**Background**

People who furnish small bedrooms and home offices want a metal drawer cabinet to stand beside a bed, sofa or desk. It is sold by mail order, flat-packed, and the buyer assembles it. The maker is a sheet-metal furniture works that builds in batches. We expect to sell 2,000 a year.

**Goals**

- Three equal drawers that take A4 paper flat and open far enough to lift a sheet straight out.
- Each drawer carries 8 kg. The top carries 25 kg, spread out.
- A drawer can be opened with one hand from anywhere across its width. Nothing stands proud of the front to catch bedding or clothes.
- A drawer front survives a tug of 80 N at any point where it can be gripped.
- The cabinet stays upright with all three drawers loaded and open while someone tugs the top one with 80 N.
- It can be dragged across a room: 80 N sideways on any one foot.

**Constraints**

- Body at most 500 mm wide and 450 mm deep, and 650 to 800 mm high. At least 80 mm clear underneath for cleaning.
- Floors may be out of level by 10 mm across the footprint. Walls are masonry, with skirting boards up to 25 mm thick.
- Dry rooms, wiped with a damp cloth.
- The packed carton weighs at most 25 kg, so that one person can deliver it. Ordinary hand tools and a drill must be enough at home.
- It must pass EN 14749 for domestic storage furniture.
- Works cost at most EUR 140.
- There is no budget for dies that serve this product alone. The works has only one person who can weld and dress seams that show.

The designer's answer:

**What the loads ask for**

The hard case is tipping. With the drawers out, 24 kg of contents sits about 68 mm ahead of the front feet: 24 x 9.81 x 0.068 = 16 Nm. I estimate that the empty cabinet with its drawers out has only 11 Nm left to resist this, so it falls by itself. An 80 N tug at 0.69 m adds 55 Nm, which makes about 60 Nm to hold.

Ballast at the back, 0.39 m behind the front feet's edge, would have to weigh 60 / (9.81 x 0.39) = 16 kg, which would take the carton far over its limit. An interlock that lets one drawer open at a time doesn't help enough alone, because a pull of roughly 30 N on one loaded top drawer already tips the cabinet. So it is anchored to the wall. A screw 0.67 m up then sees 60 / 0.67 = 90 N.

**Thin steel, folded everywhere**

Every EUR 10,000 of dies would add EUR 5 to each cabinet in the first year, so all panels are cut flat and folded with standard tools. Aluminium would be lighter, but it needs 1.44 times the thickness for the same stiffness and costs several times as much per kilo. The carton limit doesn't demand it, so the sheet is DC01 steel.

Most panels are 0.6 mm. They use about 2.75 m², or 13 kg. In 0.8 mm they would gain over 4 kg and bring the cabinet to about 24 kg before packing. Thicker sheet goes only where load is concentrated: 0.8 mm in the drawer fronts, 1.0 mm in the slide carriers and 2.0 mm in the wall bracket.

**A case that comes apart**

A welded case would be stiff, but it can't be packed flat. The case is therefore a top, two sides, a bottom and a back, drawn together by M4 screws into weld nuts and, at the legs, into rivet nuts. It measures 450 x 400 x 725 mm. Each side folds round to a 22 mm stile at front and rear, which leaves an opening 406 mm wide.

The top is a 25 mm deep pan. Three hat-section stiffeners, 16 mm high, are spot welded under it. If they share 25 kg, each takes 82 N over 444 mm: 82 x 444 / 8 = 4,550 N·mm on a section modulus of about 300 mm³, or 15 MPa. Only the top's four corners are welded shut and dressed, because one person does that work. The other pans keep a 0.3 mm corner gap.

**Legs that use the stiles**

Short legs bolted under the case would put their whole bending moment into a 0.6 mm floor. Instead, each leg is a 350 mm length of 20 x 20 x 1 mm tube that runs 257 mm up inside a stile. Its outer screws are 233 mm apart, so 80 N at the floor gives 80 x 112 / 233 = 38 N at the upper screw and about 118 N at the lowest. Washers of 16 mm spread the latter over the bottom's thin wall.

A bought M6 foot in a tube insert levels each corner. It has 12 mm of travel.

**Drawers on two-rail slides**

An A4 sheet laid with its long side across the drawer needs 210 mm of clear opening. A 350 mm ball slide opens 265 mm, and the pull takes 22 mm of that, which leaves 243 mm. A 300 mm slide of the same type would open about 227 mm and leave 205 mm, too little. A 400 mm slide would push the case to the 450 mm depth limit. Full-extension slides need a third rail, which the cost aim rules out.

The slide wants 12.7 to 13.5 mm of room beside the drawer. Errors of several bends would use that up, so the widths come from slots cut in single flats. The top's slots take tabs on the stiles, and the slots in each drawer's front and back take hooks on the drawer sides. Each fit has 0.15 mm of play a side after coating. The room is 13.05 mm coated, and 12.75 to 13.35 mm with both plays against it, which leaves little for errors in the depth of the stiles and carriers.

Upright carriers on the side panels bring the slides level with the stiles, so that the moving rails pass them.

**A pull across the whole front**

A handle would stand proud, and a finger notch works in one place only. So the front's own sheet forms the pull. The face slopes back, rises as a recess wall, folds forward and turns down as a hemmed lip flush with the face. The opening is 24 mm high, with about 19 mm behind the lip, and it is open at both ends.

A single skin would flex here. An inner front of 0.6 mm sheet is spot welded inside, and its top flange lies along the back of the slope. The tug passes through it into the drawer sides, by four hooks and two screws.

**Holding on to the wall**

The bracket is an angle. One leg is screwed to the wall, and the other passes through the back and is clamped under the top. Its slots allow a wall 5 to 35 mm behind the back, which covers the skirting boards, and 12 mm of height. At 90 N, with the wall screw at the low end of its slot, the level leg beside its slot sees 90 x 28.5 / 24 = 107 MPa, under DC01's usual yield of 140 MPa or more.

The instructions in the carton open with a printed warning: unanchored, the cabinet falls by itself with its loaded drawers out, so it must be fixed to the wall before anything goes into them.

**Making and coating**

Panels are laser cut and folded on a press brake. The drawer bottoms go to a turret punch, which also forms their ribs. On the drawer fronts' blanks, the edges that end the recess are deburred and rounded to about 0.3 mm before folding, while both faces are within reach. Apart from the hems, folding asks for one inside radius of 1 mm on sheet up to 1 mm thick, reliefs at the ends of bends and returns short enough for the punch. Legs are sawn and drilled in a jig. Weld nuts, carriers, stiffeners and inner fronts are welded on before a 75 micron powder coat, with the threads masked.

Slides, inserts, feet, screws, nuts, washers, rivets and the wall plug are bought.

**Order of assembly**

The works rivets the slide rails to the carriers and drawer sides, fits the rivet nuts and feet to the legs, and screws the legs into the stiles. The rear legs' screws stay slack.

At home:

1. Hook the sides onto the bottom's tabs and fit the four corner screws with their washers.
2. Slide the back under the slack screws, tighten them and add its own three.
3. Lay the top on the stiles' tabs and screw it from inside.
4. Hook the drawers together and fit six screws in each.
5. Level the feet, fix the bracket to the wall, push the cabinet over it and clamp it.
6. Push the drawers in.

**Check against the brief**

- Size: met. 450 x 400 x 725 mm, or 737 mm with the feet run out, against at most 500 x 450 mm and a height of 650 to 800 mm.
- Clear underneath: met, 100 mm below the lowest tabs against 80 mm.
- A4 paper: met, 243 mm clear against 210 mm.
- Flush front, opened anywhere across its width: met. The lip lies in the plane of the face, and the opening below it runs the front's full 400 mm.
- 8 kg a drawer: to be tested. The slides are rated 20 kg a pair, and the ribbed floor sees about 70 MPa.
- 25 kg on the top: to be tested. The stiffeners are lightly loaded, but the 0.6 mm skin between them is not proven.
- 80 N tug on a front: to be tested. I estimate 130 MPa in the recess wall at 100 N, with local peaks above yield beside the nearest weld nut. Those peaks must first be worked out at 80 N, and the inner front thickened or doubled at the nut if they stay above yield.
- Upright with drawers open and tugged: missed when unanchored, and to be tested when anchored. The interlock called for below must be disabled for this, so that all three drawers come out. The bracket's slot lies along the pull, so it holds by friction. At 2 kN of clamping and a friction of 0.15 that is 300 N.
- 80 N on a foot: to be tested. The leg sees about 26 MPa, and the bottom's wall is the weak piece.
- Floors out by 10 mm: met, with over 7 mm of thread still engaged.
- Carton: about 19.6 kg coated by estimate, which leaves 5 kg for packing. To be weighed.
- Hand tools and a drill: met, with hex keys of 2 and 2.5 mm, a cross-head screwdriver and an 8 mm masonry bit.
- Damp cloth and EN 14749: to be tested. The recess ends are coated single edges, not hems. Fingers grip there and could be cut, so these edges are deburred and rounded ahead of coating.
- Cost: not costed, so the EUR 140 isn't shown to hold until sheet, labour, coating and bought parts are priced. Folding without special dies, two-rail slides and one steel grade for all the sheet serve it.

Three weaknesses remain. An unanchored cabinet falls by itself with its loaded drawers out. Before release it must get an interlock that lets only one drawer open at a time, besides the wall anchor and the printed warning; the interlock's room and cost are still to be worked out, and the model doesn't have it yet. The top's corners need hand welding: 8,000 a year for one person, whose hours are still to be reckoned. At the foot of the case, the slide room depends on the bottom's bends, not on slots in one flat. The bend tolerances of bottom, stiles and carriers must be added up before release. If the room can leave 12.7 to 13.5 mm, the carriers must be made shallower and shimmed to size.

design.py (build123d, millimetres) builds the pieces and their assembly, and ends with product, the parts list, where each made piece names the folder of its shop programs. Its other words: bodies: what moves as one, the first standing still; joins: how the copies of a body hold; joints: a tree, each at 0 in the pose drawn; lifted: off the floor for this move; order: each copy with the way it comes from, and how far; show: about six seconds of the product at work; set: formed after fitting; comes_out: pulls right out; carries: the load of its use; yearly: how many are made in a year; spec: the ratings, loads, sizes and flows of such a product.

FILE: design.py
"""Knock-down steel side table with three drawers on ball slides."""
from math import atan2, degrees, tan

from build123d import *


# Sheet
T, FRONT_T, CARRIER_T, BRACKET_T = 0.6, 0.8, 1.0, 2.0  # panels, drawer fronts, slide carriers and wall bracket
BEND_R = 1.0  # inside; thicker sheet bends at its thickness
RELIEF = 2  # notch at the ends of a bend
CORNER_GAP = 0.3  # between two walls of a pan
LAP = T + CORNER_GAP  # a wall stops this far short of the next one's outer face
FLANGE = 18  # returns and screwed flanges
HEM = 5  # its inside radius is half the thickness
RIB_W, RIB_H = 6, 2.4
TAB_W, TAB_L, TAB_R = 8, 3, 1.5  # locating tabs
HOOK_L, HOOK_H, THROAT = 5, 5, T + 0.4  # a tab with a nose; the coats take 0.3 of the throat
CLOSE, EASY = 0.6, 1.4  # a slot's play on its tab, where it locates and where it crosses bends; the coats take 0.3

# Fasteners
THREAD, CLEAR = 4, 4.5  # M4 and its clearance hole
PLAY_HOLE = 5.5  # under a flanged head or a washer: takes up the scatter of the bends
SHORT_SCREW, LOW_SCREW_L, LONG_SCREW = 6, 8, 10
WASHER_D, WASHER_T = 16, 1.2
WELD_NUT_D, WELD_NUT_H = 12, 5
RIVET_NUT_D, RIVET_NUT_HEAD, RIVET_NUT_L, RIVET_NUT_THREAD = 6, 7, 7, 4.5  # as set in the leg's wall
RIVET_D, RIVET_HOLE, BLIND_RIVET_HOLE = 4, 4.2, 4.1
WALL_SCREW_D, WALL_SCREW_L, WALL_WASHER_D, WALL_WASHER_T, PLUG_D, PLUG_L = 4.8, 50, 15, 1, 8, 40

# Case
WIDTH, HEIGHT = 450, 725
DEPTH = 400
TOP_H, STILE, RAIL_H = 25, 22, 19
CASE_Z = 103  # underside of the case
FLOOR_Z, LID_Z = CASE_Z + RAIL_H, HEIGHT - TOP_H
SIDE_H, OPENING = LID_Z - CASE_Z, WIDTH - 2 * STILE
BACK_H = LID_Z - FLOOR_Z
SEAM = 11.5  # screws and legs stand this far in from an outer face
SEAM_X, SEAM_Y = WIDTH / 2 - SEAM, DEPTH / 2 - SEAM
TOP_RETURN_L, TOP_SCREW_Y = 240, 105
BACK_SCREW_Z = 670
RAIL_RETURN = 6
STILE_TAB_Y = DEPTH / 2 - 10  # the stiles' tabs in the top set the width of the opening
SIDE_FLANGE_L = DEPTH - 4 * SEAM  # stops short of the legs
LEDGE, LEDGE_TAB_Y = STILE + 6, 160  # the bottom stands on the sides' lower flanges, its tabs in their slots
HAT_CROWN, HAT_FOOT = 30, 15
CARRIER_H = STILE - T  # brings a slide level with the stile
STIFFENER_L, STIFFENER_H, STIFFENER_Y = WIDTH - 6, 16, (-115, 0, 115)
STIFFENER_WAY_IN = (TOP_RETURN_L / 2 + DEPTH / 2 - FLANGE) / 2  # the gap between two returns

# Wall bracket
BRACKET_W, BRACKET_H, BRACKET_L = 40, 46, 56
WALL_GAP, GAP_TRAVEL = 20, 30  # the wall may be 5 to 35 behind the back
WALL_SCREW_DROP, LEVEL_TRAVEL = 30, 12  # the slot for the wall screw follows the feet
BRACKET_Z = LID_Z - T
WINDOW_W, WINDOW_H, DRIVER_HOLE = BRACKET_W + 6, 7, 28  # in the back, for the bracket and for resetting its wall screw

# Legs and feet
LEG, LEG_R = 20, 2
LEG_WALL, LEG_L = 1, 350
LEG_X = OPENING / 2 + T + LEG / 2  # drawn against the stile's return
LEG_SCREW_Z = (CASE_Z + 9, FLOOR_Z + 9, LEG_L - 5)  # the second heads show beside the lowest drawer
FORK = 5  # open slots, by which the back hangs on the rear legs' screws
FOOT_H, INSERT_HEAD, PAD_D, PAD_H = 10, 3, 20, 4.5
STUD_D, STUD_CLEAR, STUD_L, STUD_AF = 6, 6.6, 20, 10  # M6
INSERT_L, NUT_Z, NUT_H = 14, 2, 8

# Drawer fronts
GAP, PITCH = 3, 192
FRONT_W, FRONT_H = OPENING - 2 * GAP, PITCH - GAP
FRONT_D = 22  # leaves room for the punch behind the lip
FACE_H, SLOPE_H, LIP_H, LIP_R = 153, 15, 12, 2
FRONT_FLANGE_L = FACE_H - 3 * RELIEF
SLOPE = atan2(FRONT_D - FRONT_T, SLOPE_H)
INNER_D, NEST = 12, 0.15  # NEST: play a side in the drawer front
INNER_H = FACE_H - FRONT_T * tan(SLOPE / 2) + (FRONT_D - INNER_D - FRONT_T) / tan(SLOPE)  # up to the back of the slope
DRAWER_Z = [FLOOR_Z + GAP + n * PITCH for n in range(3)]

# Ball slide 35 x 350, three-quarter extension, side-mounted in 12.7 to 13.5 mm
SLIDE_H, SLIDE_INNER_H, SLIDE_L, STROKE = 35, 26.6, 350, 265
SLIDE_W, SLIDE_FLOAT = 12.7, 0.5  # the coats take 0.15 of the float
SLIDE_ROOM = SLIDE_W + SLIDE_FLOAT
SLIDE_T, SLIDE_HOLE, BALL_D, BALL_Z = 1.2, 4.3, 4, 7.4
CABINET_HOLES, DRAWER_HOLES = (37, 165, 325), (35, 175, 315)  # from the front end; the outer two of each rail are riveted
SLIDE_Y = -DEPTH / 2 + FRONT_D + 1  # front end
CARRIER_Y = [SLIDE_Y + y for y in CABINET_HOLES[::2]]

# Drawer boxes
BOX_W, BOX_H = OPENING - 2 * SLIDE_ROOM, 150
BOX_FRONT_Y, BOX_Y = -DEPTH / 2 + FRONT_D - INNER_D + T, SLIDE_Y + SLIDE_L / 2
BOX_L = 2 * (BOX_Y - BOX_FRONT_Y)
BOX_MID = 83  # middle of box and slide, above the front's lower edge
END_FLANGE, END_FLANGE_L = 15, 22
BOX_SCREW_X, BOX_SCREW_Z = BOX_W / 2 - 8, BOX_H / 2 - 12  # close under the inner front's top fold, where the pull comes in
HOOK_Z, EAR = (-55, 36), 4  # front and back hang on the sides' hooks, and their slots set the width of the box
CHANNEL_W, CHANNEL_H, TRAY_H, BACK_FLANGE = 12, 6, 15, 10
TRAY_SCREW_Z = -BOX_H / 2 + T + TRAY_H / 2
BOX_HOLES = [(-BOX_SCREW_X, BOX_SCREW_Z), (BOX_SCREW_X, BOX_SCREW_Z), (0, TRAY_SCREW_Z)]  # in front and back: two sides and the bottom
TRAY_RIB_L, TRAY_RIB_PITCH, TRAY_RIBS = 345, 62, 5
SLIDE_Z = [z + BOX_MID for z in DRAWER_Z]
CARRIER_L = 2 * (PITCH + 20)

BOTH = (-1, 1)
ON_FLOOR, HANGING = (Align.CENTER, Align.CENTER, Align.MIN), (Align.CENTER, Align.CENTER, Align.MAX)


# Sheet-metal features. A panel lies on z = 0, and a flange rises from the plane on which it is placed.
def fold(points, length, t=T):
    """A strip along y, bent at the points (x, z); the metal lies left of the path."""
    path, radius = [Vector(p) for p in points], max(BEND_R, t)
    with BuildPart() as strip:
        with BuildSketch(Plane.XZ) as section:
            with BuildLine():
                Polyline(path)
                offset(amount=t, side=Side.LEFT, kind=Kind.INTERSECTION)
            make_face()
            for before, corner, after in zip(path, path[1:], path[2:]):
                on_path, opposite = section.vertices().sort_by_distance(corner)[:2]
                outer, inner = (on_path, opposite) if (corner - before).cross(after - corner).Z > 0 else (opposite, on_path)
                fillet(inner, radius)
                fillet(section.vertices().sort_by_distance(outer)[0], radius + t)
        extrude(amount=length / 2, both=True)
    return strip.part


def relieve(at, length, t=T):
    """Notches the edge at x = at for a bend of this length."""
    with Locations((at, 0, 0)):
        notch(2 * RELIEF, length + 2 * RELIEF, t)


def flange(at, length, height, back=0, angle=90, t=T):
    """Folds up the edge at x = at, with a return if back is given."""
    tip = Vector(height, 0).rotate(Axis.Z, angle) + (at, 0)
    relieve(at, length, t)
    add(fold([(at - RELIEF, 0), (at, 0), tip] + ([tip - (back, 0)] if back else []), length, t))


def hem(at, length, t=T):
    """Folds the edge at x = at back on itself."""
    radius = 1.5 * t
    with BuildPart() as rim:
        with BuildSketch(Plane.XZ):
            with BuildLine():
                root = Line((at - RELIEF, 0), (at - radius, 0))
                turn = JernArc(root @ 1, (1, 0), radius, 180)
                PolarLine(turn @ 1, HEM - radius, 180)
                offset(amount=t, side=Side.LEFT)
            make_face()
        extrude(amount=length / 2, both=True)
    add(rim.part)


def pierce(d, t=T):
    Cylinder(d / 2, t, align=ON_FLOOR, mode=Mode.SUBTRACT)


def notch(x, y, t=T):
    Box(x, y, t, align=ON_FLOOR, mode=Mode.SUBTRACT)


def oblong(d, travel, t=T):
    """A slot along x for a screw."""
    with BuildPart() as hole:
        with BuildSketch():
            SlotCenterToCenter(travel, d)
        extrude(amount=t)
    add(hole.part, mode=Mode.SUBTRACT)


def tab():
    """Stands out along x from an edge."""
    with BuildPart() as lug:
        Box(TAB_L, TAB_W, T, align=(Align.MIN, Align.CENTER, Align.MIN))
        fillet(lug.edges().filter_by(Axis.Z).group_by(Axis.X)[-1], TAB_R)
    add(lug.part)


def hook():
    """Stands out along x from an edge, its nose along y."""
    with BuildPart() as lug:
        with BuildSketch() as outline:
            Rectangle(HOOK_L, TAB_W, align=(Align.MIN, Align.CENTER))
            with Locations((THROAT, TAB_W / 2)):
                Rectangle(HOOK_L - THROAT, HOOK_H, align=Align.MIN)
            fillet({*outline.vertices().group_by(Axis.X)[-1], *outline.vertices().group_by(Axis.Y)[-1]}, TAB_R)
        extrude(amount=T)
    add(lug.part)


def rib(length):
    """A rib along x, pressed up with flanks of 45 degrees."""
    with BuildPart() as bead:
        with BuildSketch():
            SlotOverall(length + 2 * RIB_H, RIB_W + 2 * RIB_H)
        extrude(amount=RIB_H, taper=45)
    add(Pos(Z=T) * bead.part)
    add(bead.part, mode=Mode.SUBTRACT)


def turned(*angles):
    return Locations(*[Rot(Z=a) for a in angles])


def face_down(x, y, z):
    return Pos(x, y, z) * Rot(Y=180)


def pan(width, depth, height):
    """A four-walled pan whose two walls across y cover the ends of the others, and close the corners to a narrow seam."""
    with BuildPart() as part:
        Box(width, depth, T, align=ON_FLOOR)
        for angles, at, bend, wall in (((0, 180), width / 2, depth - 2 * (RELIEF + T), depth - 2 * LAP), ((90, 270), depth / 2, width - 2 * LAP, width)):
            with turned(*angles):
                flange(at, bend, height)
                with Locations((at - T / 2, 0, RELIEF)):
                    Box(T, wall, height - RELIEF, align=ON_FLOOR)
    return part.part


def wall(at):
    """The outer face of a flange at x = at: x runs up the flange, z into the pan."""
    return Plane((at, 0, 0), x_dir=(0, 0, 1), z_dir=(-1, 0, 0))


def hat(length, height, t):
    x, z = HAT_CROWN / 2, height - t
    return fold([(-x - HAT_FOOT, z), (-x, z), (-x, 0), (x, 0), (x, z), (x + HAT_FOOT, z)], length, t)


# Case
def make_top():  # its four corners are TIG welded shut and dressed round before coating; the beads are not drawn
    with BuildPart() as top:
        add(pan(WIDTH, DEPTH, TOP_H))
        with turned(0, 180), Locations(wall(WIDTH / 2)):
            flange(TOP_H, TOP_RETURN_L, FLANGE)
        with turned(90, 270), Locations(wall(DEPTH / 2)):
            flange(TOP_H, WIDTH - 2 * LAP, FLANGE)
        with Locations(face_down(0, 0, TOP_H)), Locations(*[(s * SEAM_X, e * TOP_SCREW_Y) for s in BOTH for e in BOTH], (0, SEAM_Y)):
            pierce(CLEAR)
        with Locations(face_down(0, 0, TOP_H)), GridLocations(OPENING + T, 2 * STILE_TAB_Y, 2, 2):
            notch(T + CLOSE, TAB_W + EASY)
    return top.part


def make_stiffener():
    with BuildPart() as stiffener:
        add(hat(STIFFENER_L, STIFFENER_H, T))
    return stiffener.part


def side_panel(rear):
    """rear: the sign of x at the stile that takes the back."""
    middle = CASE_Z + SIDE_H / 2
    with BuildPart() as side:
        Box(DEPTH, SIDE_H, T, align=ON_FLOOR)
        with turned(0, 180):
            flange(DEPTH / 2, SIDE_H, STILE, FLANGE)
        with turned(90):
            flange(SIDE_H / 2, SIDE_FLANGE_L, STILE - CORNER_GAP)
            with Locations(wall(SIDE_H / 2)), Locations(*[(SEAM, e * TOP_SCREW_Y) for e in BOTH]):
                pierce(PLAY_HOLE)
        with turned(270):
            flange(SIDE_H / 2, SIDE_FLANGE_L, LEDGE)
            with Locations(wall(SIDE_H / 2)), Locations(*[(STILE + T / 2, e * LEDGE_TAB_Y) for e in BOTH]):
                notch(T + EASY, TAB_W + EASY)
        with Locations(face_down(0, -middle, STILE)):
            with Locations(*[(e * SEAM_Y, z) for e in BOTH for z in LEG_SCREW_Z], (-rear * SEAM_Y, BACK_SCREW_Z)):
                pierce(CLEAR)
            with Locations(*[(e * STILE_TAB_Y, LID_Z) for e in BOTH]), turned(90):
                tab()
    return side.part


def make_left_side():
    return side_panel(1)


def make_right_side():
    return side_panel(-1)


def make_slide_carrier():
    with BuildPart() as carrier:
        add(hat(CARRIER_L, CARRIER_H, CARRIER_T))
        with GridLocations(0, PITCH, 1, len(DRAWER_Z)):
            pierce(BLIND_RIVET_HOLE, CARRIER_T)
    return carrier.part


def make_bottom():
    with BuildPart() as bottom:
        add(pan(OPENING, DEPTH, RAIL_H))
        with turned(270), Locations(wall(DEPTH / 2)):
            flange(RAIL_H, OPENING - 2 * LAP, RAIL_RETURN)
        with turned(0, 180), Locations(wall(OPENING / 2)):
            with Locations(*[(FLOOR_Z - LEG_SCREW_Z[0], e * SEAM_Y) for e in BOTH]):
                pierce(PLAY_HOLE)
            with Locations((RAIL_H, 0)):
                notch(2 * T, SIDE_FLANGE_L + 2 * RELIEF)  # for the side's ledge
            with Locations(*[(RAIL_H - T, e * LEDGE_TAB_Y) for e in BOTH]):
                tab()
        with Locations((0, SEAM_Y)):
            pierce(CLEAR)
    return bottom.part


def make_back():
    middle = FLOOR_Z + BACK_H / 2
    with BuildPart() as back:
        add(pan(OPENING, BACK_H, FLANGE))
        for s in BOTH:
            with turned(90 - 90 * s), Locations(wall(OPENING / 2)):
                with Locations((SEAM, s * (BACK_SCREW_Z - middle))):
                    pierce(PLAY_HOLE)
                with Locations(*[(FLANGE, s * (z - middle)) for z in LEG_SCREW_Z[1:]]):
                    oblong(FORK, 2 * (FLANGE - SEAM))
        with turned(90, 270), Locations(wall(BACK_H / 2)), Locations((SEAM, 0)):
            pierce(PLAY_HOLE)
        with Locations((0, BACK_H / 2)):
            notch(WINDOW_W, 2 * WINDOW_H, 2 * RELIEF)
        with Locations((0, BRACKET_Z - WALL_SCREW_DROP - middle)):
            pierce(DRIVER_HOLE)
    return back.part


def make_wall_bracket():  # against tipping; x runs from the back of the case to the wall
    with BuildPart() as bracket:
        add(fold([(WALL_GAP - BRACKET_L, 0), (WALL_GAP, 0), (WALL_GAP, BRACKET_H)], BRACKET_W, BRACKET_T))
        with Locations((-SEAM, 0)):
            oblong(CLEAR, GAP_TRAVEL, BRACKET_T)
        with Locations(wall(WALL_GAP)), Locations((WALL_SCREW_DROP, 0)):
            oblong(PLAY_HOLE, LEVEL_TRAVEL, BRACKET_T)
    return bracket.part


def make_leg():
    with BuildPart() as leg:
        with BuildSketch():
            RectangleRounded(LEG, LEG, LEG_R)
            offset(amount=-LEG_WALL, mode=Mode.SUBTRACT)
        extrude(amount=LEG_L)
        with Locations(*[Pos(LEG / 2, 0, z - FOOT_H) * Rot(Y=90) for z in LEG_SCREW_Z]):
            CounterSinkHole(RIVET_NUT_D / 2, RIVET_NUT_HEAD / 2, LEG_WALL, 90)
    return leg.part


# Drawers
def make_drawer_front():  # the edges that end the recess are deburred and rounded before folding; this is not drawn
    """x runs up the front from its lower edge."""
    t = FRONT_T
    recess, under, lip_end = FRONT_D - t, FRONT_H - t, FRONT_H - LIP_H
    with BuildPart() as front:
        add(fold([(0, 0), (FACE_H, 0), (FACE_H + SLOPE_H, recess), (under, recess), (under, t), (lip_end + 1.5 * t, t)], FRONT_W, t))
        fillet(front.edges().filter_by(Axis.Z).filter_by_position(Axis.X, lip_end, lip_end + RELIEF), LIP_R)
        with Locations(Pos(X=FRONT_H) * Rot(Z=180)):
            hem(LIP_H, FRONT_W - 2 * LIP_R, t)
        with turned(180):
            flange(0, FRONT_W - 2 * RELIEF, FRONT_D, t=t)
        with Locations((RELIEF + FRONT_FLANGE_L / 2, 0)), turned(90, 270):
            flange(FRONT_W / 2, FRONT_FLANGE_L, FRONT_D, t=t)
    return front.part


def box_end():
    """Holes and slots for the sides and the bottom, about the middle of a drawer's front or back."""
    with Locations(*BOX_HOLES):
        pierce(CLEAR)
    with Locations(*[(s * (BOX_W - T) / 2, z - (HOOK_H + CLOSE) / 2) for s in BOTH for z in HOOK_Z]):
        notch(T + CLOSE, TAB_W + HOOK_H + CLOSE)


def make_inner_front():  # its flanges point rearward, so that the electrodes reach both faces of each lap
    width, height, middle = FRONT_W - 2 * (FRONT_T + NEST), INNER_H - FRONT_T, (INNER_H + FRONT_T) / 2
    with BuildPart() as inner:
        with Locations((0, middle)):
            Box(width, height, T, align=ON_FLOOR)
        with Locations(face_down(0, FRONT_T, T)), turned(270):
            flange(0, width - 2 * RELIEF, INNER_D)
        with Locations(face_down(0, INNER_H, T)), turned(90):  # braces the finger pull
            flange(0, width - 2 * RELIEF, INNER_D, angle=degrees(SLOPE))
        with Locations(face_down(0, middle, T)), turned(0, 180):
            flange(width / 2, height - 2 * RELIEF, INNER_D)
        with Locations((0, BOX_MID)):
            box_end()
    return inner.part


def make_drawer_side():  # alike at both ends, so it serves left and right
    flange_z = BOX_H / 2 - RELIEF - END_FLANGE_L / 2
    with BuildPart() as side:
        Box(BOX_L, BOX_H, T, align=ON_FLOOR)
        with turned(90):
            relieve(BOX_H / 2, BOX_L)
            hem(BOX_H / 2, BOX_L - 4 * RELIEF)
        with turned(270):
            flange(BOX_H / 2, BOX_L, CHANNEL_W, CHANNEL_H)
        for s in BOTH:
            with turned(90 - 90 * s):
                with Locations((0, s * flange_z)):
                    flange(BOX_L / 2, END_FLANGE_L, END_FLANGE)
                with Locations(wall(BOX_L / 2)), Locations((BOX_W / 2 - BOX_SCREW_X, s * BOX_SCREW_Z)):
                    pierce(PLAY_HOLE)
        for z in HOOK_Z:
            with Locations((BOX_L / 2, z), face_down(-BOX_L / 2, z, T)):
                hook()
        with Locations(*[(x - SLIDE_L / 2, 0) for x in DRAWER_HOLES[::2]]):
            pierce(RIVET_HOLE)
    return side.part


def make_drawer_back():
    width = BOX_W + 2 * EAR
    with BuildPart() as back:
        Box(width, BOX_H, T, align=ON_FLOOR)
        with turned(90):
            relieve(BOX_H / 2, width)
            hem(BOX_H / 2, width)
        with turned(270):
            flange(BOX_H / 2, width, BACK_FLANGE)
        with GridLocations(width, 0, 2, 1):
            notch(2 * EAR, SLIDE_H + 2 * GAP)  # passes the slides
        box_end()
    return back.part


def make_drawer_bottom():  # stands in the sides' channels, screwed to front and back
    width = BOX_W - 2 * (T + BEND_R)
    with BuildPart() as bottom:
        Box(width, BOX_L, T, align=ON_FLOOR)
        with turned(0, 180):
            flange(width / 2, BOX_L - 2 * RELIEF, TRAY_H)
        with turned(90, 270):
            flange(BOX_L / 2, BOX_W - 2 * END_FLANGE, TRAY_H)
            with Locations(wall(BOX_L / 2)), Locations((TRAY_H / 2, 0)):
                pierce(PLAY_HOLE)
        with Locations(face_down(0, 0, T)), GridLocations(0, TRAY_RIB_PITCH, 1, TRAY_RIBS):  # raised into the drawer
            rib(TRAY_RIB_L)
    return bottom.part


# Bought parts
def slide_channel(height, web, lip, turn_in, back, front):
    low = min(web, lip)
    with BuildPart() as rail:
        with BuildSketch(Plane.YZ.offset(back)):
            with Locations((0, low)):
                Rectangle(height, abs(lip - web), align=(Align.CENTER, Align.MIN))
            with Locations((0, low + (SLIDE_T if web < lip else -SLIDE_T))):
                Rectangle(height - 2 * SLIDE_T - 2 * turn_in, abs(lip - web), align=(Align.CENTER, Align.MIN), mode=Mode.SUBTRACT)
            with Locations((0, (web + lip) / 2)):
                Rectangle(height - 2 * SLIDE_T, abs(lip - web) - 2 * SLIDE_T, mode=Mode.SUBTRACT)
        extrude(amount=front - back)
        fillet(rail.edges().filter_by(Axis.X).group_by(Axis.Z)[0 if web < lip else -1], SLIDE_T)
    return rail.part


def ball_rows(middle):
    return Locations(*[Location((-middle, s * (SLIDE_H + SLIDE_INNER_H - 2 * SLIDE_T) / 4, BALL_Z), (0, 90, 0)) for s in BOTH])


def make_cabinet_rail():  # the hold-in detent, out stop and release lever are inside the unit
    cage = SLIDE_L - STROKE
    with BuildPart() as rail:
        add(slide_channel(SLIDE_H, 0, SLIDE_W - 1.8, 1.5, -SLIDE_L, 0))
        with ball_rows(SLIDE_L / 2):
            Cylinder(BALL_D / 2, SLIDE_L + 1, mode=Mode.SUBTRACT)
        with ball_rows(cage / 2):
            Cylinder(BALL_D / 2, cage)
        with Locations((SLIDE_T / 2 - SLIDE_L, 0, 0)):
            Box(SLIDE_T, SLIDE_H / 3, SLIDE_W - 3, align=ON_FLOOR)  # rear stop
        with Locations(*[(-x, 0) for x in CABINET_HOLES]):
            pierce(SLIDE_HOLE, SLIDE_T)
        with Locations(*[(-x - 16, 0) for x in CABINET_HOLES[:2]]), turned(90):
            oblong(SLIDE_HOLE, 6, SLIDE_T)
    return rail.part

def make_drawer_rail():  # as it floats in the room beside the drawer
    with BuildPart() as rail:
        add(slide_channel(SLIDE_INNER_H, SLIDE_ROOM, 4.8, 0, 3 - SLIDE_L, 0))
        with ball_rows(SLIDE_L / 2):
            Cylinder(BALL_D / 2 + 0.05, SLIDE_L + 1, mode=Mode.SUBTRACT)
        with Locations(*[(-x, 0, SLIDE_ROOM) for x in DRAWER_HOLES]):
            Hole(SLIDE_HOLE / 2)
    return rail.part


def make_insert_nut():  # M6, moulded into the plug
    with BuildPart() as nut:
        with BuildSketch(Plane.XY.offset(NUT_Z)):
            RegularPolygon(STUD_AF / 2, 6, major_radius=False)
            Circle(STUD_D / 2, mode=Mode.SUBTRACT)
        extrude(amount=NUT_H)
    return nut.part

def make_insert_plug():  # for tube 20 x 20 x 1
    bore = LEG - 2 * LEG_WALL
    with BuildPart() as plug:
        with BuildSketch():
            RectangleRounded(LEG, LEG, LEG_R)
        extrude(amount=INSERT_HEAD)
        fillet(plug.edges().group_by(Axis.Z)[0], 1)
        Box(bore - 2, bore - 2, INSERT_HEAD + INSERT_L, align=ON_FLOOR)
        with BuildSketch(*[Plane.XY.offset(z) for z in range(INSERT_HEAD + 2, INSERT_HEAD + INSERT_L, 3)]):
            RectangleRounded(bore, bore, LEG_R - LEG_WALL)  # barbs, about 0.8 over the bore and drawn as squeezed
        extrude(amount=1)
        Hole(STUD_CLEAR / 2)
        add(make_insert_nut(), mode=Mode.SUBTRACT)
    return plug.part


def make_foot_stud():
    shoulder = FOOT_H - INSERT_HEAD
    with BuildPart() as stud:
        with BuildSketch(Plane.XY.offset(PAD_H / 2)):
            RegularPolygon(STUD_AF / 2, 6, major_radius=False)
        extrude(amount=shoulder - PAD_H / 2)
        with Locations((0, 0, shoulder)):
            Cylinder(STUD_D / 2, STUD_L, align=ON_FLOOR)
        chamfer(stud.edges().sort_by(Axis.Z)[-1], 0.6)
    return stud.part


def make_foot_pad():
    with BuildPart() as pad:
        Cylinder(PAD_D / 2, PAD_H, align=ON_FLOOR)
        fillet(pad.edges().filter_by(GeomType.CIRCLE), 1.5)
        add(make_foot_stud(), mode=Mode.SUBTRACT)
    return pad.part


def screw(length, head_d, head_h, key, dome, collar=0):
    with BuildPart() as part:
        Cylinder(head_d / 2, head_h, align=ON_FLOOR)
        fillet(part.edges().sort_by(Axis.Z)[-1], dome)
        if collar:
            Cylinder(collar / 2, 0.8, align=ON_FLOOR)
        Cylinder(THREAD / 2, length, align=HANGING)
        with BuildSketch(Plane.XY.offset(head_h)):
            RegularPolygon(key / 2, 6, major_radius=False)
        extrude(amount=-1.3, mode=Mode.SUBTRACT)
    return part.part


def make_panel_screw(length=SHORT_SCREW):  # ISO 7380-2 M4, flanged button head
    return screw(length, 7, 2.2, 2.5, 1.4, collar=9.4)


def make_low_screw():  # M4 x 8; its head passes beside the drawer fronts
    return screw(LOW_SCREW_L, 8, 1.5, 2, 0.5)


def sleeve(d, bore, length):
    with BuildPart() as part:
        Cylinder(d / 2, length, align=ON_FLOOR)
        pierce(bore, length)
    return part.part


def make_corner_washer():  # M4; reaches to the fold of the bottom, so that a pull on a leg doesn't bend the wall
    return sleeve(WASHER_D, 4.3, WASHER_T)


def make_wall_washer():  # ISO 7093 M5
    return sleeve(WALL_WASHER_D, 5.3, WALL_WASHER_T)


def make_wall_plug():
    return sleeve(PLUG_D, 3.6, PLUG_L)


def make_wall_screw():  # pan head with a cross recess
    with BuildPart() as part:
        Cylinder(4.55, 4, align=ON_FLOOR)
        fillet(part.edges().sort_by(Axis.Z)[-1], 1.7)
        Cylinder(WALL_SCREW_D / 2, WALL_SCREW_L, align=HANGING)
        chamfer(part.edges().sort_by(Axis.Z)[0], 1.9)
        with Locations((0, 0, 4)), turned(0, 90):
            Box(4.8, 1, 2.5, align=HANGING, mode=Mode.SUBTRACT)
    return part.part


def make_weld_nut():  # M4
    with BuildPart() as nut:
        Cylinder(WELD_NUT_D / 2, 1, align=ON_FLOOR)
        Cylinder(WELD_NUT_D / 4, WELD_NUT_H, align=ON_FLOOR)
        pierce(THREAD, WELD_NUT_H)
    return nut.part


def make_rivet_nut():  # M4, as set: its head lies flush and its neck has folded behind the wall
    with BuildPart() as nut:
        Cylinder(RIVET_NUT_D / 2, RIVET_NUT_L, align=HANGING)
        Cone(RIVET_NUT_D / 2, RIVET_NUT_HEAD / 2, (RIVET_NUT_HEAD - RIVET_NUT_D) / 2, align=HANGING)
        with Locations((0, 0, -LEG_WALL)):
            Cylinder(RIVET_NUT_D / 2 + 1, 1.2, align=HANGING)
        Hole(THREAD / 2)
        Hole(CLEAR / 2, RIVET_NUT_L - RIVET_NUT_THREAD)
    return nut.part


def make_rivet():  # semi-tubular 4 x 4, as set: its end is rolled over in the drawer rail
    grip, roll = T + SLIDE_T, 0.8
    with BuildPart() as rivet:
        Cylinder(3.5, 1.2, align=ON_FLOOR)
        fillet(rivet.edges().sort_by(Axis.Z)[-1], 0.9)
        Cylinder(RIVET_D / 2, grip, align=HANGING)
        with Locations((0, 0, -grip)):
            Cylinder(3, roll, align=HANGING)
        with Locations((0, 0, -grip - roll)):
            pierce(2.8, roll + 1)
    return rivet.part


def make_slide_rivet():  # steel blind rivet 4 x 6, as set: its head lies in the cabinet rail, its tail in the carrier
    grip = SLIDE_T + CARRIER_T
    with BuildPart() as rivet:
        Cylinder(4.2, 1.7, align=ON_FLOOR)
        fillet(rivet.edges().sort_by(Axis.Z)[-1], 1.1)
        Cylinder(RIVET_D / 2, grip + 1.4 * RIVET_D, align=HANGING)
        with Locations((0, 0, -grip)):
            Cone(RIVET_D / 2 + 0.2, 2.9, RIVET_D, align=HANGING)
        with Locations((0, 0, 1.7)):
            Hole(1.2, 1.2)
    return rivet.part


# Places
def facing(way, x, y, z):
    """At (x, y, z), the piece's z along the level direction way and its y upward."""
    return Location(Plane((x, y, z), x_dir=Vector(0, 0, 1).cross(Vector(way)), z_dir=way))


def inward(s, x, y, z):
    return facing((-s, 0, 0), s * x, y, z)


def outward(s, x, y, z):
    return facing((s, 0, 0), s * x, y, z)


FORWARD, REARWARD = (0, -1, 0), (0, 1, 0)
CORNERS = [(s, e) for s in BOTH for e in BOTH]
SLIDES = [(s, z) for z in SLIDE_Z for s in BOTH]
CARRIERS = [(s, y) for s in BOTH for y in CARRIER_Y]
BOX_REAR_Y = BOX_FRONT_Y + BOX_L
DRAWERS = {1: "lower", 2: "middle", 3: "upper"}

# Screws into weld nuts: the piece that carries the nut, and the place of the head
PANEL_SCREWS = [
    *[("Top-1", face_down(s * SEAM_X, e * TOP_SCREW_Y, LID_Z - T)) for s, e in CORNERS],
    *[(host, inward(s, OPENING / 2 - T, SEAM_Y, BACK_SCREW_Z)) for host, s in (("Left side-1", -1), ("Right side-1", 1))],
    ("Bottom-1", Pos(0, SEAM_Y, FLOOR_Z + T)),
    *[(f"{host}-{n}", facing(way, x, y, SLIDE_Z[n - 1] + z))
      for host, way, y in (("Inner front", REARWARD, BOX_FRONT_Y + T), ("Drawer back", FORWARD, BOX_REAR_Y - T))
      for n in DRAWERS for x, z in BOX_HOLES]]
BRACKET_SCREW = face_down(0, SEAM_Y, BRACKET_Z - BRACKET_T)
WELD_NUTS = [*[(host, at * face_down(0, 0, -2 * T)) for host, at in PANEL_SCREWS], ("Top-1", Pos(0, SEAM_Y, LID_Z + T))]
WALL = facing(FORWARD, 0, DEPTH / 2 + WALL_GAP, BRACKET_Z - WALL_SCREW_DROP)


def leg_screws(z):
    """The lowest screws also clamp the bottom, and the rear ones the back."""
    return [inward(s, OPENING / 2 - (T if z < FLOOR_Z or e > 0 else 0), e * SEAM_Y, z) for s, e in CORNERS]


if __name__ == "__main__":
    stiffener, carrier, leg = make_stiffener(), make_slide_carrier(), make_leg()
    plug, nut, stud, pad = make_insert_plug(), make_insert_nut(), make_foot_stud(), make_foot_pad()
    front, inner, side, back, bottom = make_drawer_front(), make_inner_front(), make_drawer_side(), make_drawer_back(), make_drawer_bottom()
    cabinet_rail, drawer_rail, rivet, slide_rivet = make_cabinet_rail(), make_drawer_rail(), make_rivet(), make_slide_rivet()
    panel_screw, long_screw, low_screw = make_panel_screw(), make_panel_screw(LONG_SCREW), make_low_screw()
    weld_nut, rivet_nut, washer = make_weld_nut(), make_rivet_nut(), make_corner_washer()
    feet = [Pos(s * LEG_X, e * SEAM_Y) for s, e in CORNERS]
    slides = [Location(Plane((s * OPENING / 2, SLIDE_Y, z), x_dir=FORWARD, z_dir=(-s, 0, 0))) for s, z in SLIDES]
    assembly = Compound(children=[
        face_down(0, 0, HEIGHT) * make_top(),  # Top-1
        *[Pos(0, y, HEIGHT - T - STIFFENER_H) * Rot(Z=90) * stiffener for y in STIFFENER_Y],  # Stiffener
        inward(-1, WIDTH / 2, 0, CASE_Z + SIDE_H / 2) * make_left_side(),  # Left side-1
        inward(1, WIDTH / 2, 0, CASE_Z + SIDE_H / 2) * make_right_side(),  # Right side-1
        *[outward(s, OPENING / 2, y, SLIDE_Z[1]) * carrier for s, y in CARRIERS],  # Slide carrier
        face_down(0, 0, FLOOR_Z) * make_bottom(),  # Bottom-1
        facing(FORWARD, 0, DEPTH / 2, FLOOR_Z + BACK_H / 2) * make_back(),  # Back-1
        face_down(0, DEPTH / 2, BRACKET_Z) * Rot(Z=90) * make_wall_bracket(),  # Wall bracket-1
        WALL * Pos(Z=-PLUG_L) * make_wall_plug(),  # Wall plug-1
        WALL * Pos(Z=BRACKET_T) * make_wall_washer(),  # Wall washer-1
        WALL * Pos(Z=BRACKET_T + WALL_WASHER_T) * make_wall_screw(),  # Wall screw-1
        *[at * Pos(Z=FOOT_H) * Rot(Z=90 + 90 * s) * leg for at, (s, e) in zip(feet, CORNERS)],  # Leg
        *[inward(s, LEG_X - LEG / 2, e * SEAM_Y, z) * rivet_nut for s, e in CORNERS for z in LEG_SCREW_Z],  # Rivet nut
        *[at * Pos(Z=FOOT_H - INSERT_HEAD) * plug for at in feet],  # Insert plug
        *[at * Pos(Z=FOOT_H - INSERT_HEAD) * nut for at in feet],  # Insert nut
        *[at * stud for at in feet],  # Foot stud
        *[at * pad for at in feet],  # Foot pad
        *[facing(REARWARD, 0, -DEPTH / 2, z) * Rot(Z=90) * front for z in DRAWER_Z],  # Drawer front
        *[facing(FORWARD, 0, BOX_FRONT_Y, z) * inner for z in DRAWER_Z],  # Inner front
        *[inward(s, BOX_W / 2, BOX_Y, z) * side for s, z in SLIDES],  # Drawer side
        *[facing(REARWARD, 0, BOX_REAR_Y, z) * back for z in SLIDE_Z],  # Drawer back
        *[face_down(0, BOX_Y, z - BOX_H / 2 + T + TRAY_H) * bottom for z in SLIDE_Z],  # Drawer bottom
        *[at * cabinet_rail for at in slides],  # Cabinet rail
        *[at * drawer_rail for at in slides],  # Drawer rail
        *[at * Pos(-x, 0, SLIDE_ROOM + T) * rivet for at in slides for x in DRAWER_HOLES[::2]],  # Rivet
        *[at * Pos(-x, 0, SLIDE_T) * slide_rivet for at in slides for x in CABINET_HOLES[::2]],  # Slide rivet
        *[at * weld_nut for host, at in WELD_NUTS],  # Weld nut
        *[at * panel_screw for host, at in PANEL_SCREWS],  # Panel screw
        *[at * washer for at in leg_screws(LEG_SCREW_Z[0])],  # Corner washer
        *[at * Pos(Z=WASHER_T) * long_screw for at in leg_screws(LEG_SCREW_Z[0])],  # Corner screw
        *[at * low_screw for at in leg_screws(LEG_SCREW_Z[1])],  # Leg screw
        *[at * low_screw for at in leg_screws(LEG_SCREW_Z[2])],  # Upper leg screw
        BRACKET_SCREW * long_screw,  # Bracket screw-1
    ])


def copies(name, n, count):
    """The n-th set of so many copies."""
    return [f"{name}-{(n - 1) * count + k + 1}" for k in range(count)]


def fasteners(name, table, host):
    return [f"{name}-{n}" for n, (carrier, at) in enumerate(table, 1) if carrier == host]


def nuts(host):
    return fasteners("Weld nut", WELD_NUTS, host)


def screws(host):
    return fasteners("Panel screw", PANEL_SCREWS, host)


def put(names, way, travel=20):
    return {"put": names, "from": way, "travel": travel}


def brought(names, *ways, then=()):
    """Small parts that come round a corner; the ways lead from their place outward."""
    return {"put": names, "path": [*[Vector(way) * 40 for way in ways], *then]}


def hooked(name, lift, way):
    """What hangs on tabs or hooks: it is lifted off them, then taken away."""
    return {"put": [name], "path": [[0, 0, lift], Vector(way) * 40]}


def inside(names, *ways):
    """Screws that are brought in through the open front."""
    return brought(names, *ways, then=[Vector(FORWARD) * DEPTH])


def thread(male, start, end, d=THREAD, pitch=0.7):
    return [{"male": male, "d": d, "pitch": pitch, "from": [0, 0, start], "to": [0, 0, end]}]


UP, DOWN, LEFT, RIGHT = (0, 0, 1), (0, 0, -1), (-1, 0, 0), (1, 0, 0)
INWARD = {-1: RIGHT, 1: LEFT}
PAINT = "#7c7468 paint"
ZINC = {"material": "zinc steel", "finish": "zinc steel"}
SLIDE = "three-quarter-extension ball slide 35 x 350 x 12.7, opens 265, hold-in detent, 20 kg"
INSERT = "threaded tube insert for tube 20 x 20 x 1, with M6 steel nut"
FOOT = "low levelling foot M6 x 20, pad 20 x 7, 40 kg"
LOW_SCREW = {"bought": "ultra-low head socket screw M4 x 8, with locking patch", **ZINC, "grams": 1.2, "threads": thread(True, 0, -LOW_SCREW_L)}


def flanged_screw(length, grams):
    return {"bought": f"flanged button head socket screw ISO 7380-2 M4 x {length}, with locking patch", **ZINC, "grams": grams, "threads": thread(True, 0, -length)}


def group(first, *steps):
    """What is built aside on this copy; it goes by the copy's name in small letters."""
    return {"group": first.lower(), "steps": [{"put": [first]}, *steps]}


def side_groups(name, k, s):
    """A side as it leaves the factory, with its rails and legs; the rear leg's screws stand off to take the back."""
    way, rails = INWARD[s], (k, k + 2, k + 4)
    return [*[group(leg, put(copies("Rivet nut", n, 3), way), put([f"Insert plug-{n}", f"Insert nut-{n}"], DOWN), put([f"Foot stud-{n}", f"Foot pad-{n}"], DOWN, 25))
              for n, leg in enumerate(copies("Leg", k, 2), 2 * k - 1)],
            group(name, put(nuts(name), UP, 40), put(copies("Slide carrier", k, 2), way, 30),
                  put([f"Cabinet rail-{n}" for n in rails], way), put([c for n in rails for c in copies("Slide rivet", n, 2)], way),
                  *[put([f"@{leg.lower()}"], DOWN, LEG_L) for leg in copies("Leg", k, 2)],
                  put(copies("Leg screw", k, 2) + copies("Upper leg screw", k, 2), way))]


def drawer_groups(n):
    inner, back, sides = f"Inner front-{n}", f"Drawer back-{n}", {2 * n - 1: -1, 2 * n: 1}
    lift = HOOK_H + CLOSE / 2
    return [group(back, put(nuts(back), REARWARD)),
            *[group(f"Drawer side-{k}", put([f"Drawer rail-{k}"], INWARD[-s]), put(copies("Rivet", k, 2), INWARD[s])) for k, s in sides.items()],
            group(inner, put(nuts(inner), FORWARD), put([f"Drawer front-{n}"], FORWARD, 30),
                  *[hooked(f"@drawer side-{k}", -lift, REARWARD) for k in sides],
                  put([f"Drawer bottom-{n}"], REARWARD, BOX_L + 10), brought(screws(inner)[:2], REARWARD, UP), brought(screws(inner)[2:], REARWARD, DOWN),
                  hooked(f"@drawer back-{n}", lift, REARWARD), brought(screws(back)[:2], FORWARD, UP), brought(screws(back)[2:], FORWARD, DOWN))]


product = {
    "name": "Three-drawer steel side table",
    "yearly": 2000,
    "pieces": {
        **{name: {"folder": name.lower().replace(" ", "_"), "material": "steel DC01", "finish": PAINT} for name in (
            "Top", "Stiffener", "Left side", "Right side", "Slide carrier", "Bottom", "Back", "Wall bracket",
            "Drawer front", "Inner front", "Drawer side", "Drawer back", "Drawer bottom")},
        "Leg": {"folder": "leg", "material": "mild steel S235", "finish": PAINT},
        "Insert plug": {"bought": INSERT, "material": "PA6", "finish": "black plastic", "grams": 4},
        "Insert nut": {"bought": INSERT, **ZINC, "grams": 4, "threads": thread(False, NUT_Z, NUT_Z + NUT_H, STUD_D, 1)},
        "Foot stud": {"bought": FOOT, **ZINC, "grams": 7, "threads": thread(True, FOOT_H - INSERT_HEAD, FOOT_H - INSERT_HEAD + STUD_L, STUD_D, 1)},
        "Foot pad": {"bought": FOOT, "material": "PA6", "finish": "black plastic", "grams": 1.5},
        "Cabinet rail": {"bought": SLIDE, **ZINC, "grams": 160},
        "Drawer rail": {"bought": SLIDE, **ZINC, "grams": 125},
        "Rivet": {"bought": "semi-tubular rivet 4 x 4, oval head, steel, grips 1.8", **ZINC, "grams": 0.5, "set": True},
        "Slide rivet": {"bought": "steel blind rivet 4 x 6, dome, zinc steel, grip 1 to 2.5", **ZINC, "grams": 1.1, "set": True},
        "Rivet nut": {"bought": "blind rivet nut M4, small countersunk head, knurled, sheet 0.5-2, steel", **ZINC, "grams": 1.1, "set": True,
                      "threads": thread(False, RIVET_NUT_THREAD - RIVET_NUT_L, -RIVET_NUT_L)},
        "Weld nut": {"bought": "round-base weld nut M4, 12 x 5, unplated", "material": "mild steel", "finish": PAINT, "grams": 1.3,
                     "threads": thread(False, 0, WELD_NUT_H)},  # coated with its panel, the thread plugged
        "Panel screw": flanged_screw(SHORT_SCREW, 1.3),
        "Corner screw": flanged_screw(LONG_SCREW, 1.6),
        "Corner washer": {"bought": "large or penny washer M4, 16 x 1.2, zinc steel", **ZINC, "grams": 1.8},
        "Leg screw": LOW_SCREW,
        "Upper leg screw": LOW_SCREW | {"finish": "blackened steel"},  # dark in the gap beside the middle drawer
        "Bracket screw": flanged_screw(LONG_SCREW, 1.6),
        "Wall screw": {"bought": "TAPPING 4.8x50", "finish": "zinc steel"},
        "Wall washer": {"bought": "large or penny washer ISO7093 M5, 15 x 1, zinc steel", **ZINC, "grams": 1.2},
        "Wall plug": {"bought": "nylon wall plug 8 x 40", "material": "PA6", "finish": "grey plastic", "grams": 1.5},
    },
    "bodies": {
        "case": ["Bottom-1"],
        **{f"{name} drawer": [c for aside in drawer_groups(n) for step in aside["steps"] for c in step["put"] if c[0] != "@"] for n, name in DRAWERS.items()},
        **{f"foot {n}": [f"Foot stud-{n}", f"Foot pad-{n}"] for n in range(1, 5)},
    },
    "joins": [
        *[[f"Weld nut-{n}", host, "weld"] for n, (host, at) in enumerate(WELD_NUTS, 1)],  # projection welds
        *[[c, "Top-1", "weld"] for c in copies("Stiffener", 1, 3)],  # spot welds
        *[[c, "Left side-1", "weld"] for c in copies("Slide carrier", 1, 2)],  # spot welds
        *[[c, "Right side-1", "weld"] for c in copies("Slide carrier", 2, 2)],  # spot welds
        *[[f"Inner front-{n}", f"Drawer front-{n}", "weld"] for n in DRAWERS],  # spot welds on all four flanges, the top one with a cranked electrode
        *[[c, f"Leg-{n}", "crimp"] for n in range(1, 5) for c in copies("Rivet nut", n, 3)],  # set after coating
        *[[f"Insert plug-{n}", f"Leg-{n}", "press"] for n in range(1, 5)],
    ],
    "joints": [
        # The slides' release levers free a drawer at full stroke
        *[{"name": f"{name} drawer", "type": "slide", "on": "case", "moves": f"{name} drawer", "at": [0, SLIDE_Y, SLIDE_Z[n - 1]],
           "axis": FORWARD, "range": [0, STROKE]} for n, name in DRAWERS.items()],
        # A foot levels over its first 12 mm, with only its own corner eased off the floor
        *[{"name": f"foot {n}", "type": "screw", "on": "case", "moves": f"foot {n}", "at": [s * LEG_X, e * SEAM_Y, 0], "axis": DOWN,
           "pitch": 1, "range": [0, 360 * STUD_L], "lifted": True, "comes_out": True} for n, (s, e) in enumerate(CORNERS, 1)],
    ],
    "order": [
        *side_groups("Left side-1", 1, -1),
        *side_groups("Right side-1", 2, 1),
        group("Top-1", brought(nuts("Top-1")[:2], RIGHT, DOWN), brought(nuts("Top-1")[2:4], LEFT, DOWN), brought(nuts("Top-1")[4:], FORWARD, DOWN),
              *[{"put": [f"Stiffener-{n}"], "path": [[0, STIFFENER_WAY_IN - y, 0], [0, 0, -40]]} for n, y in enumerate(STIFFENER_Y, 1)]),
        group("Wall plug-1", put(["Wall bracket-1"], FORWARD), put(["Wall washer-1"], FORWARD), put(["Wall screw-1"], FORWARD, WALL_SCREW_L)),
        *[aside for n in DRAWERS for aside in drawer_groups(n)],
        {"put": ["Bottom-1"]},
        put(nuts("Bottom-1"), DOWN, 30),
        hooked("@left side-1", -TAB_L - 1, LEFT), hooked("@right side-1", -TAB_L - 1, RIGHT),
        *[brought([f"{name}-{n}"], INWARD[s], (0, -e, 0), DOWN) for name in ("Corner washer", "Corner screw") for n, (s, e) in enumerate(CORNERS, 1)],
        put(["Back-1"], REARWARD, 30),
        inside(screws("Left side-1"), RIGHT), inside(screws("Right side-1"), LEFT), inside(screws("Bottom-1"), UP),
        put(["@top-1"], UP),
        inside(screws("Top-1")[:2], DOWN, RIGHT), inside(screws("Top-1")[2:], DOWN, LEFT),
        put(["@wall plug-1"], REARWARD, BRACKET_L),  # the table is pushed back over the bracket on the wall
        inside(["Bracket screw-1"], DOWN),
        *[put([f"@inner front-{n}"], FORWARD, DEPTH) for n in DRAWERS],  # the drawers
    ],
    "show": [
        {"move": {"upper drawer": STROKE}, "seconds": 1.5},
        {"move": {"upper drawer": 0}, "seconds": 1.2},
        {"move": {"middle drawer": 120, "lower drawer": STROKE}, "seconds": 1.8},
        {"move": {"middle drawer": 0, "lower drawer": 0}, "seconds": 1.5},
    ],
    # On its feet alone it stands with two loaded drawers out; for three, or a pull on them, the wall plug must be in a wall
    "carries": [{"on": ["Top-1"], "newtons": 300}, *[{"on": [f"Drawer bottom-{n}"], "newtons": 100} for n in DRAWERS]],
    "spec": {"size": [WIDTH, DEPTH + WALL_GAP + WALL_SCREW_L - BRACKET_T - WALL_WASHER_T, HEIGHT],  # to the tip of the wall screw
             "loads": [*[{"on": "Drawer front-3", "newtons": 100, "way": FORWARD, "at": [x, FRONT_T - DEPTH / 2, DRAWER_Z[2] + FRONT_H - LIP_H / 2]}
                         for x in (0, 0.4 * FRONT_W)],  # a tug against the out stops, in the middle and at one end
                       *[{"on": "Leg-1", "newtons": 100, "way": way, "at": [-LEG_X - way[0] * LEG / 2, -SEAM_Y, FOOT_H + INSERT_L]}
                         for way in (RIGHT, LEFT)],  # a kick, or a drag over the floor
                       {"on": "Wall washer-1", "newtons": 150, "way": REARWARD}]},  # the wall's hold against that tug, with all drawers loaded and out
}
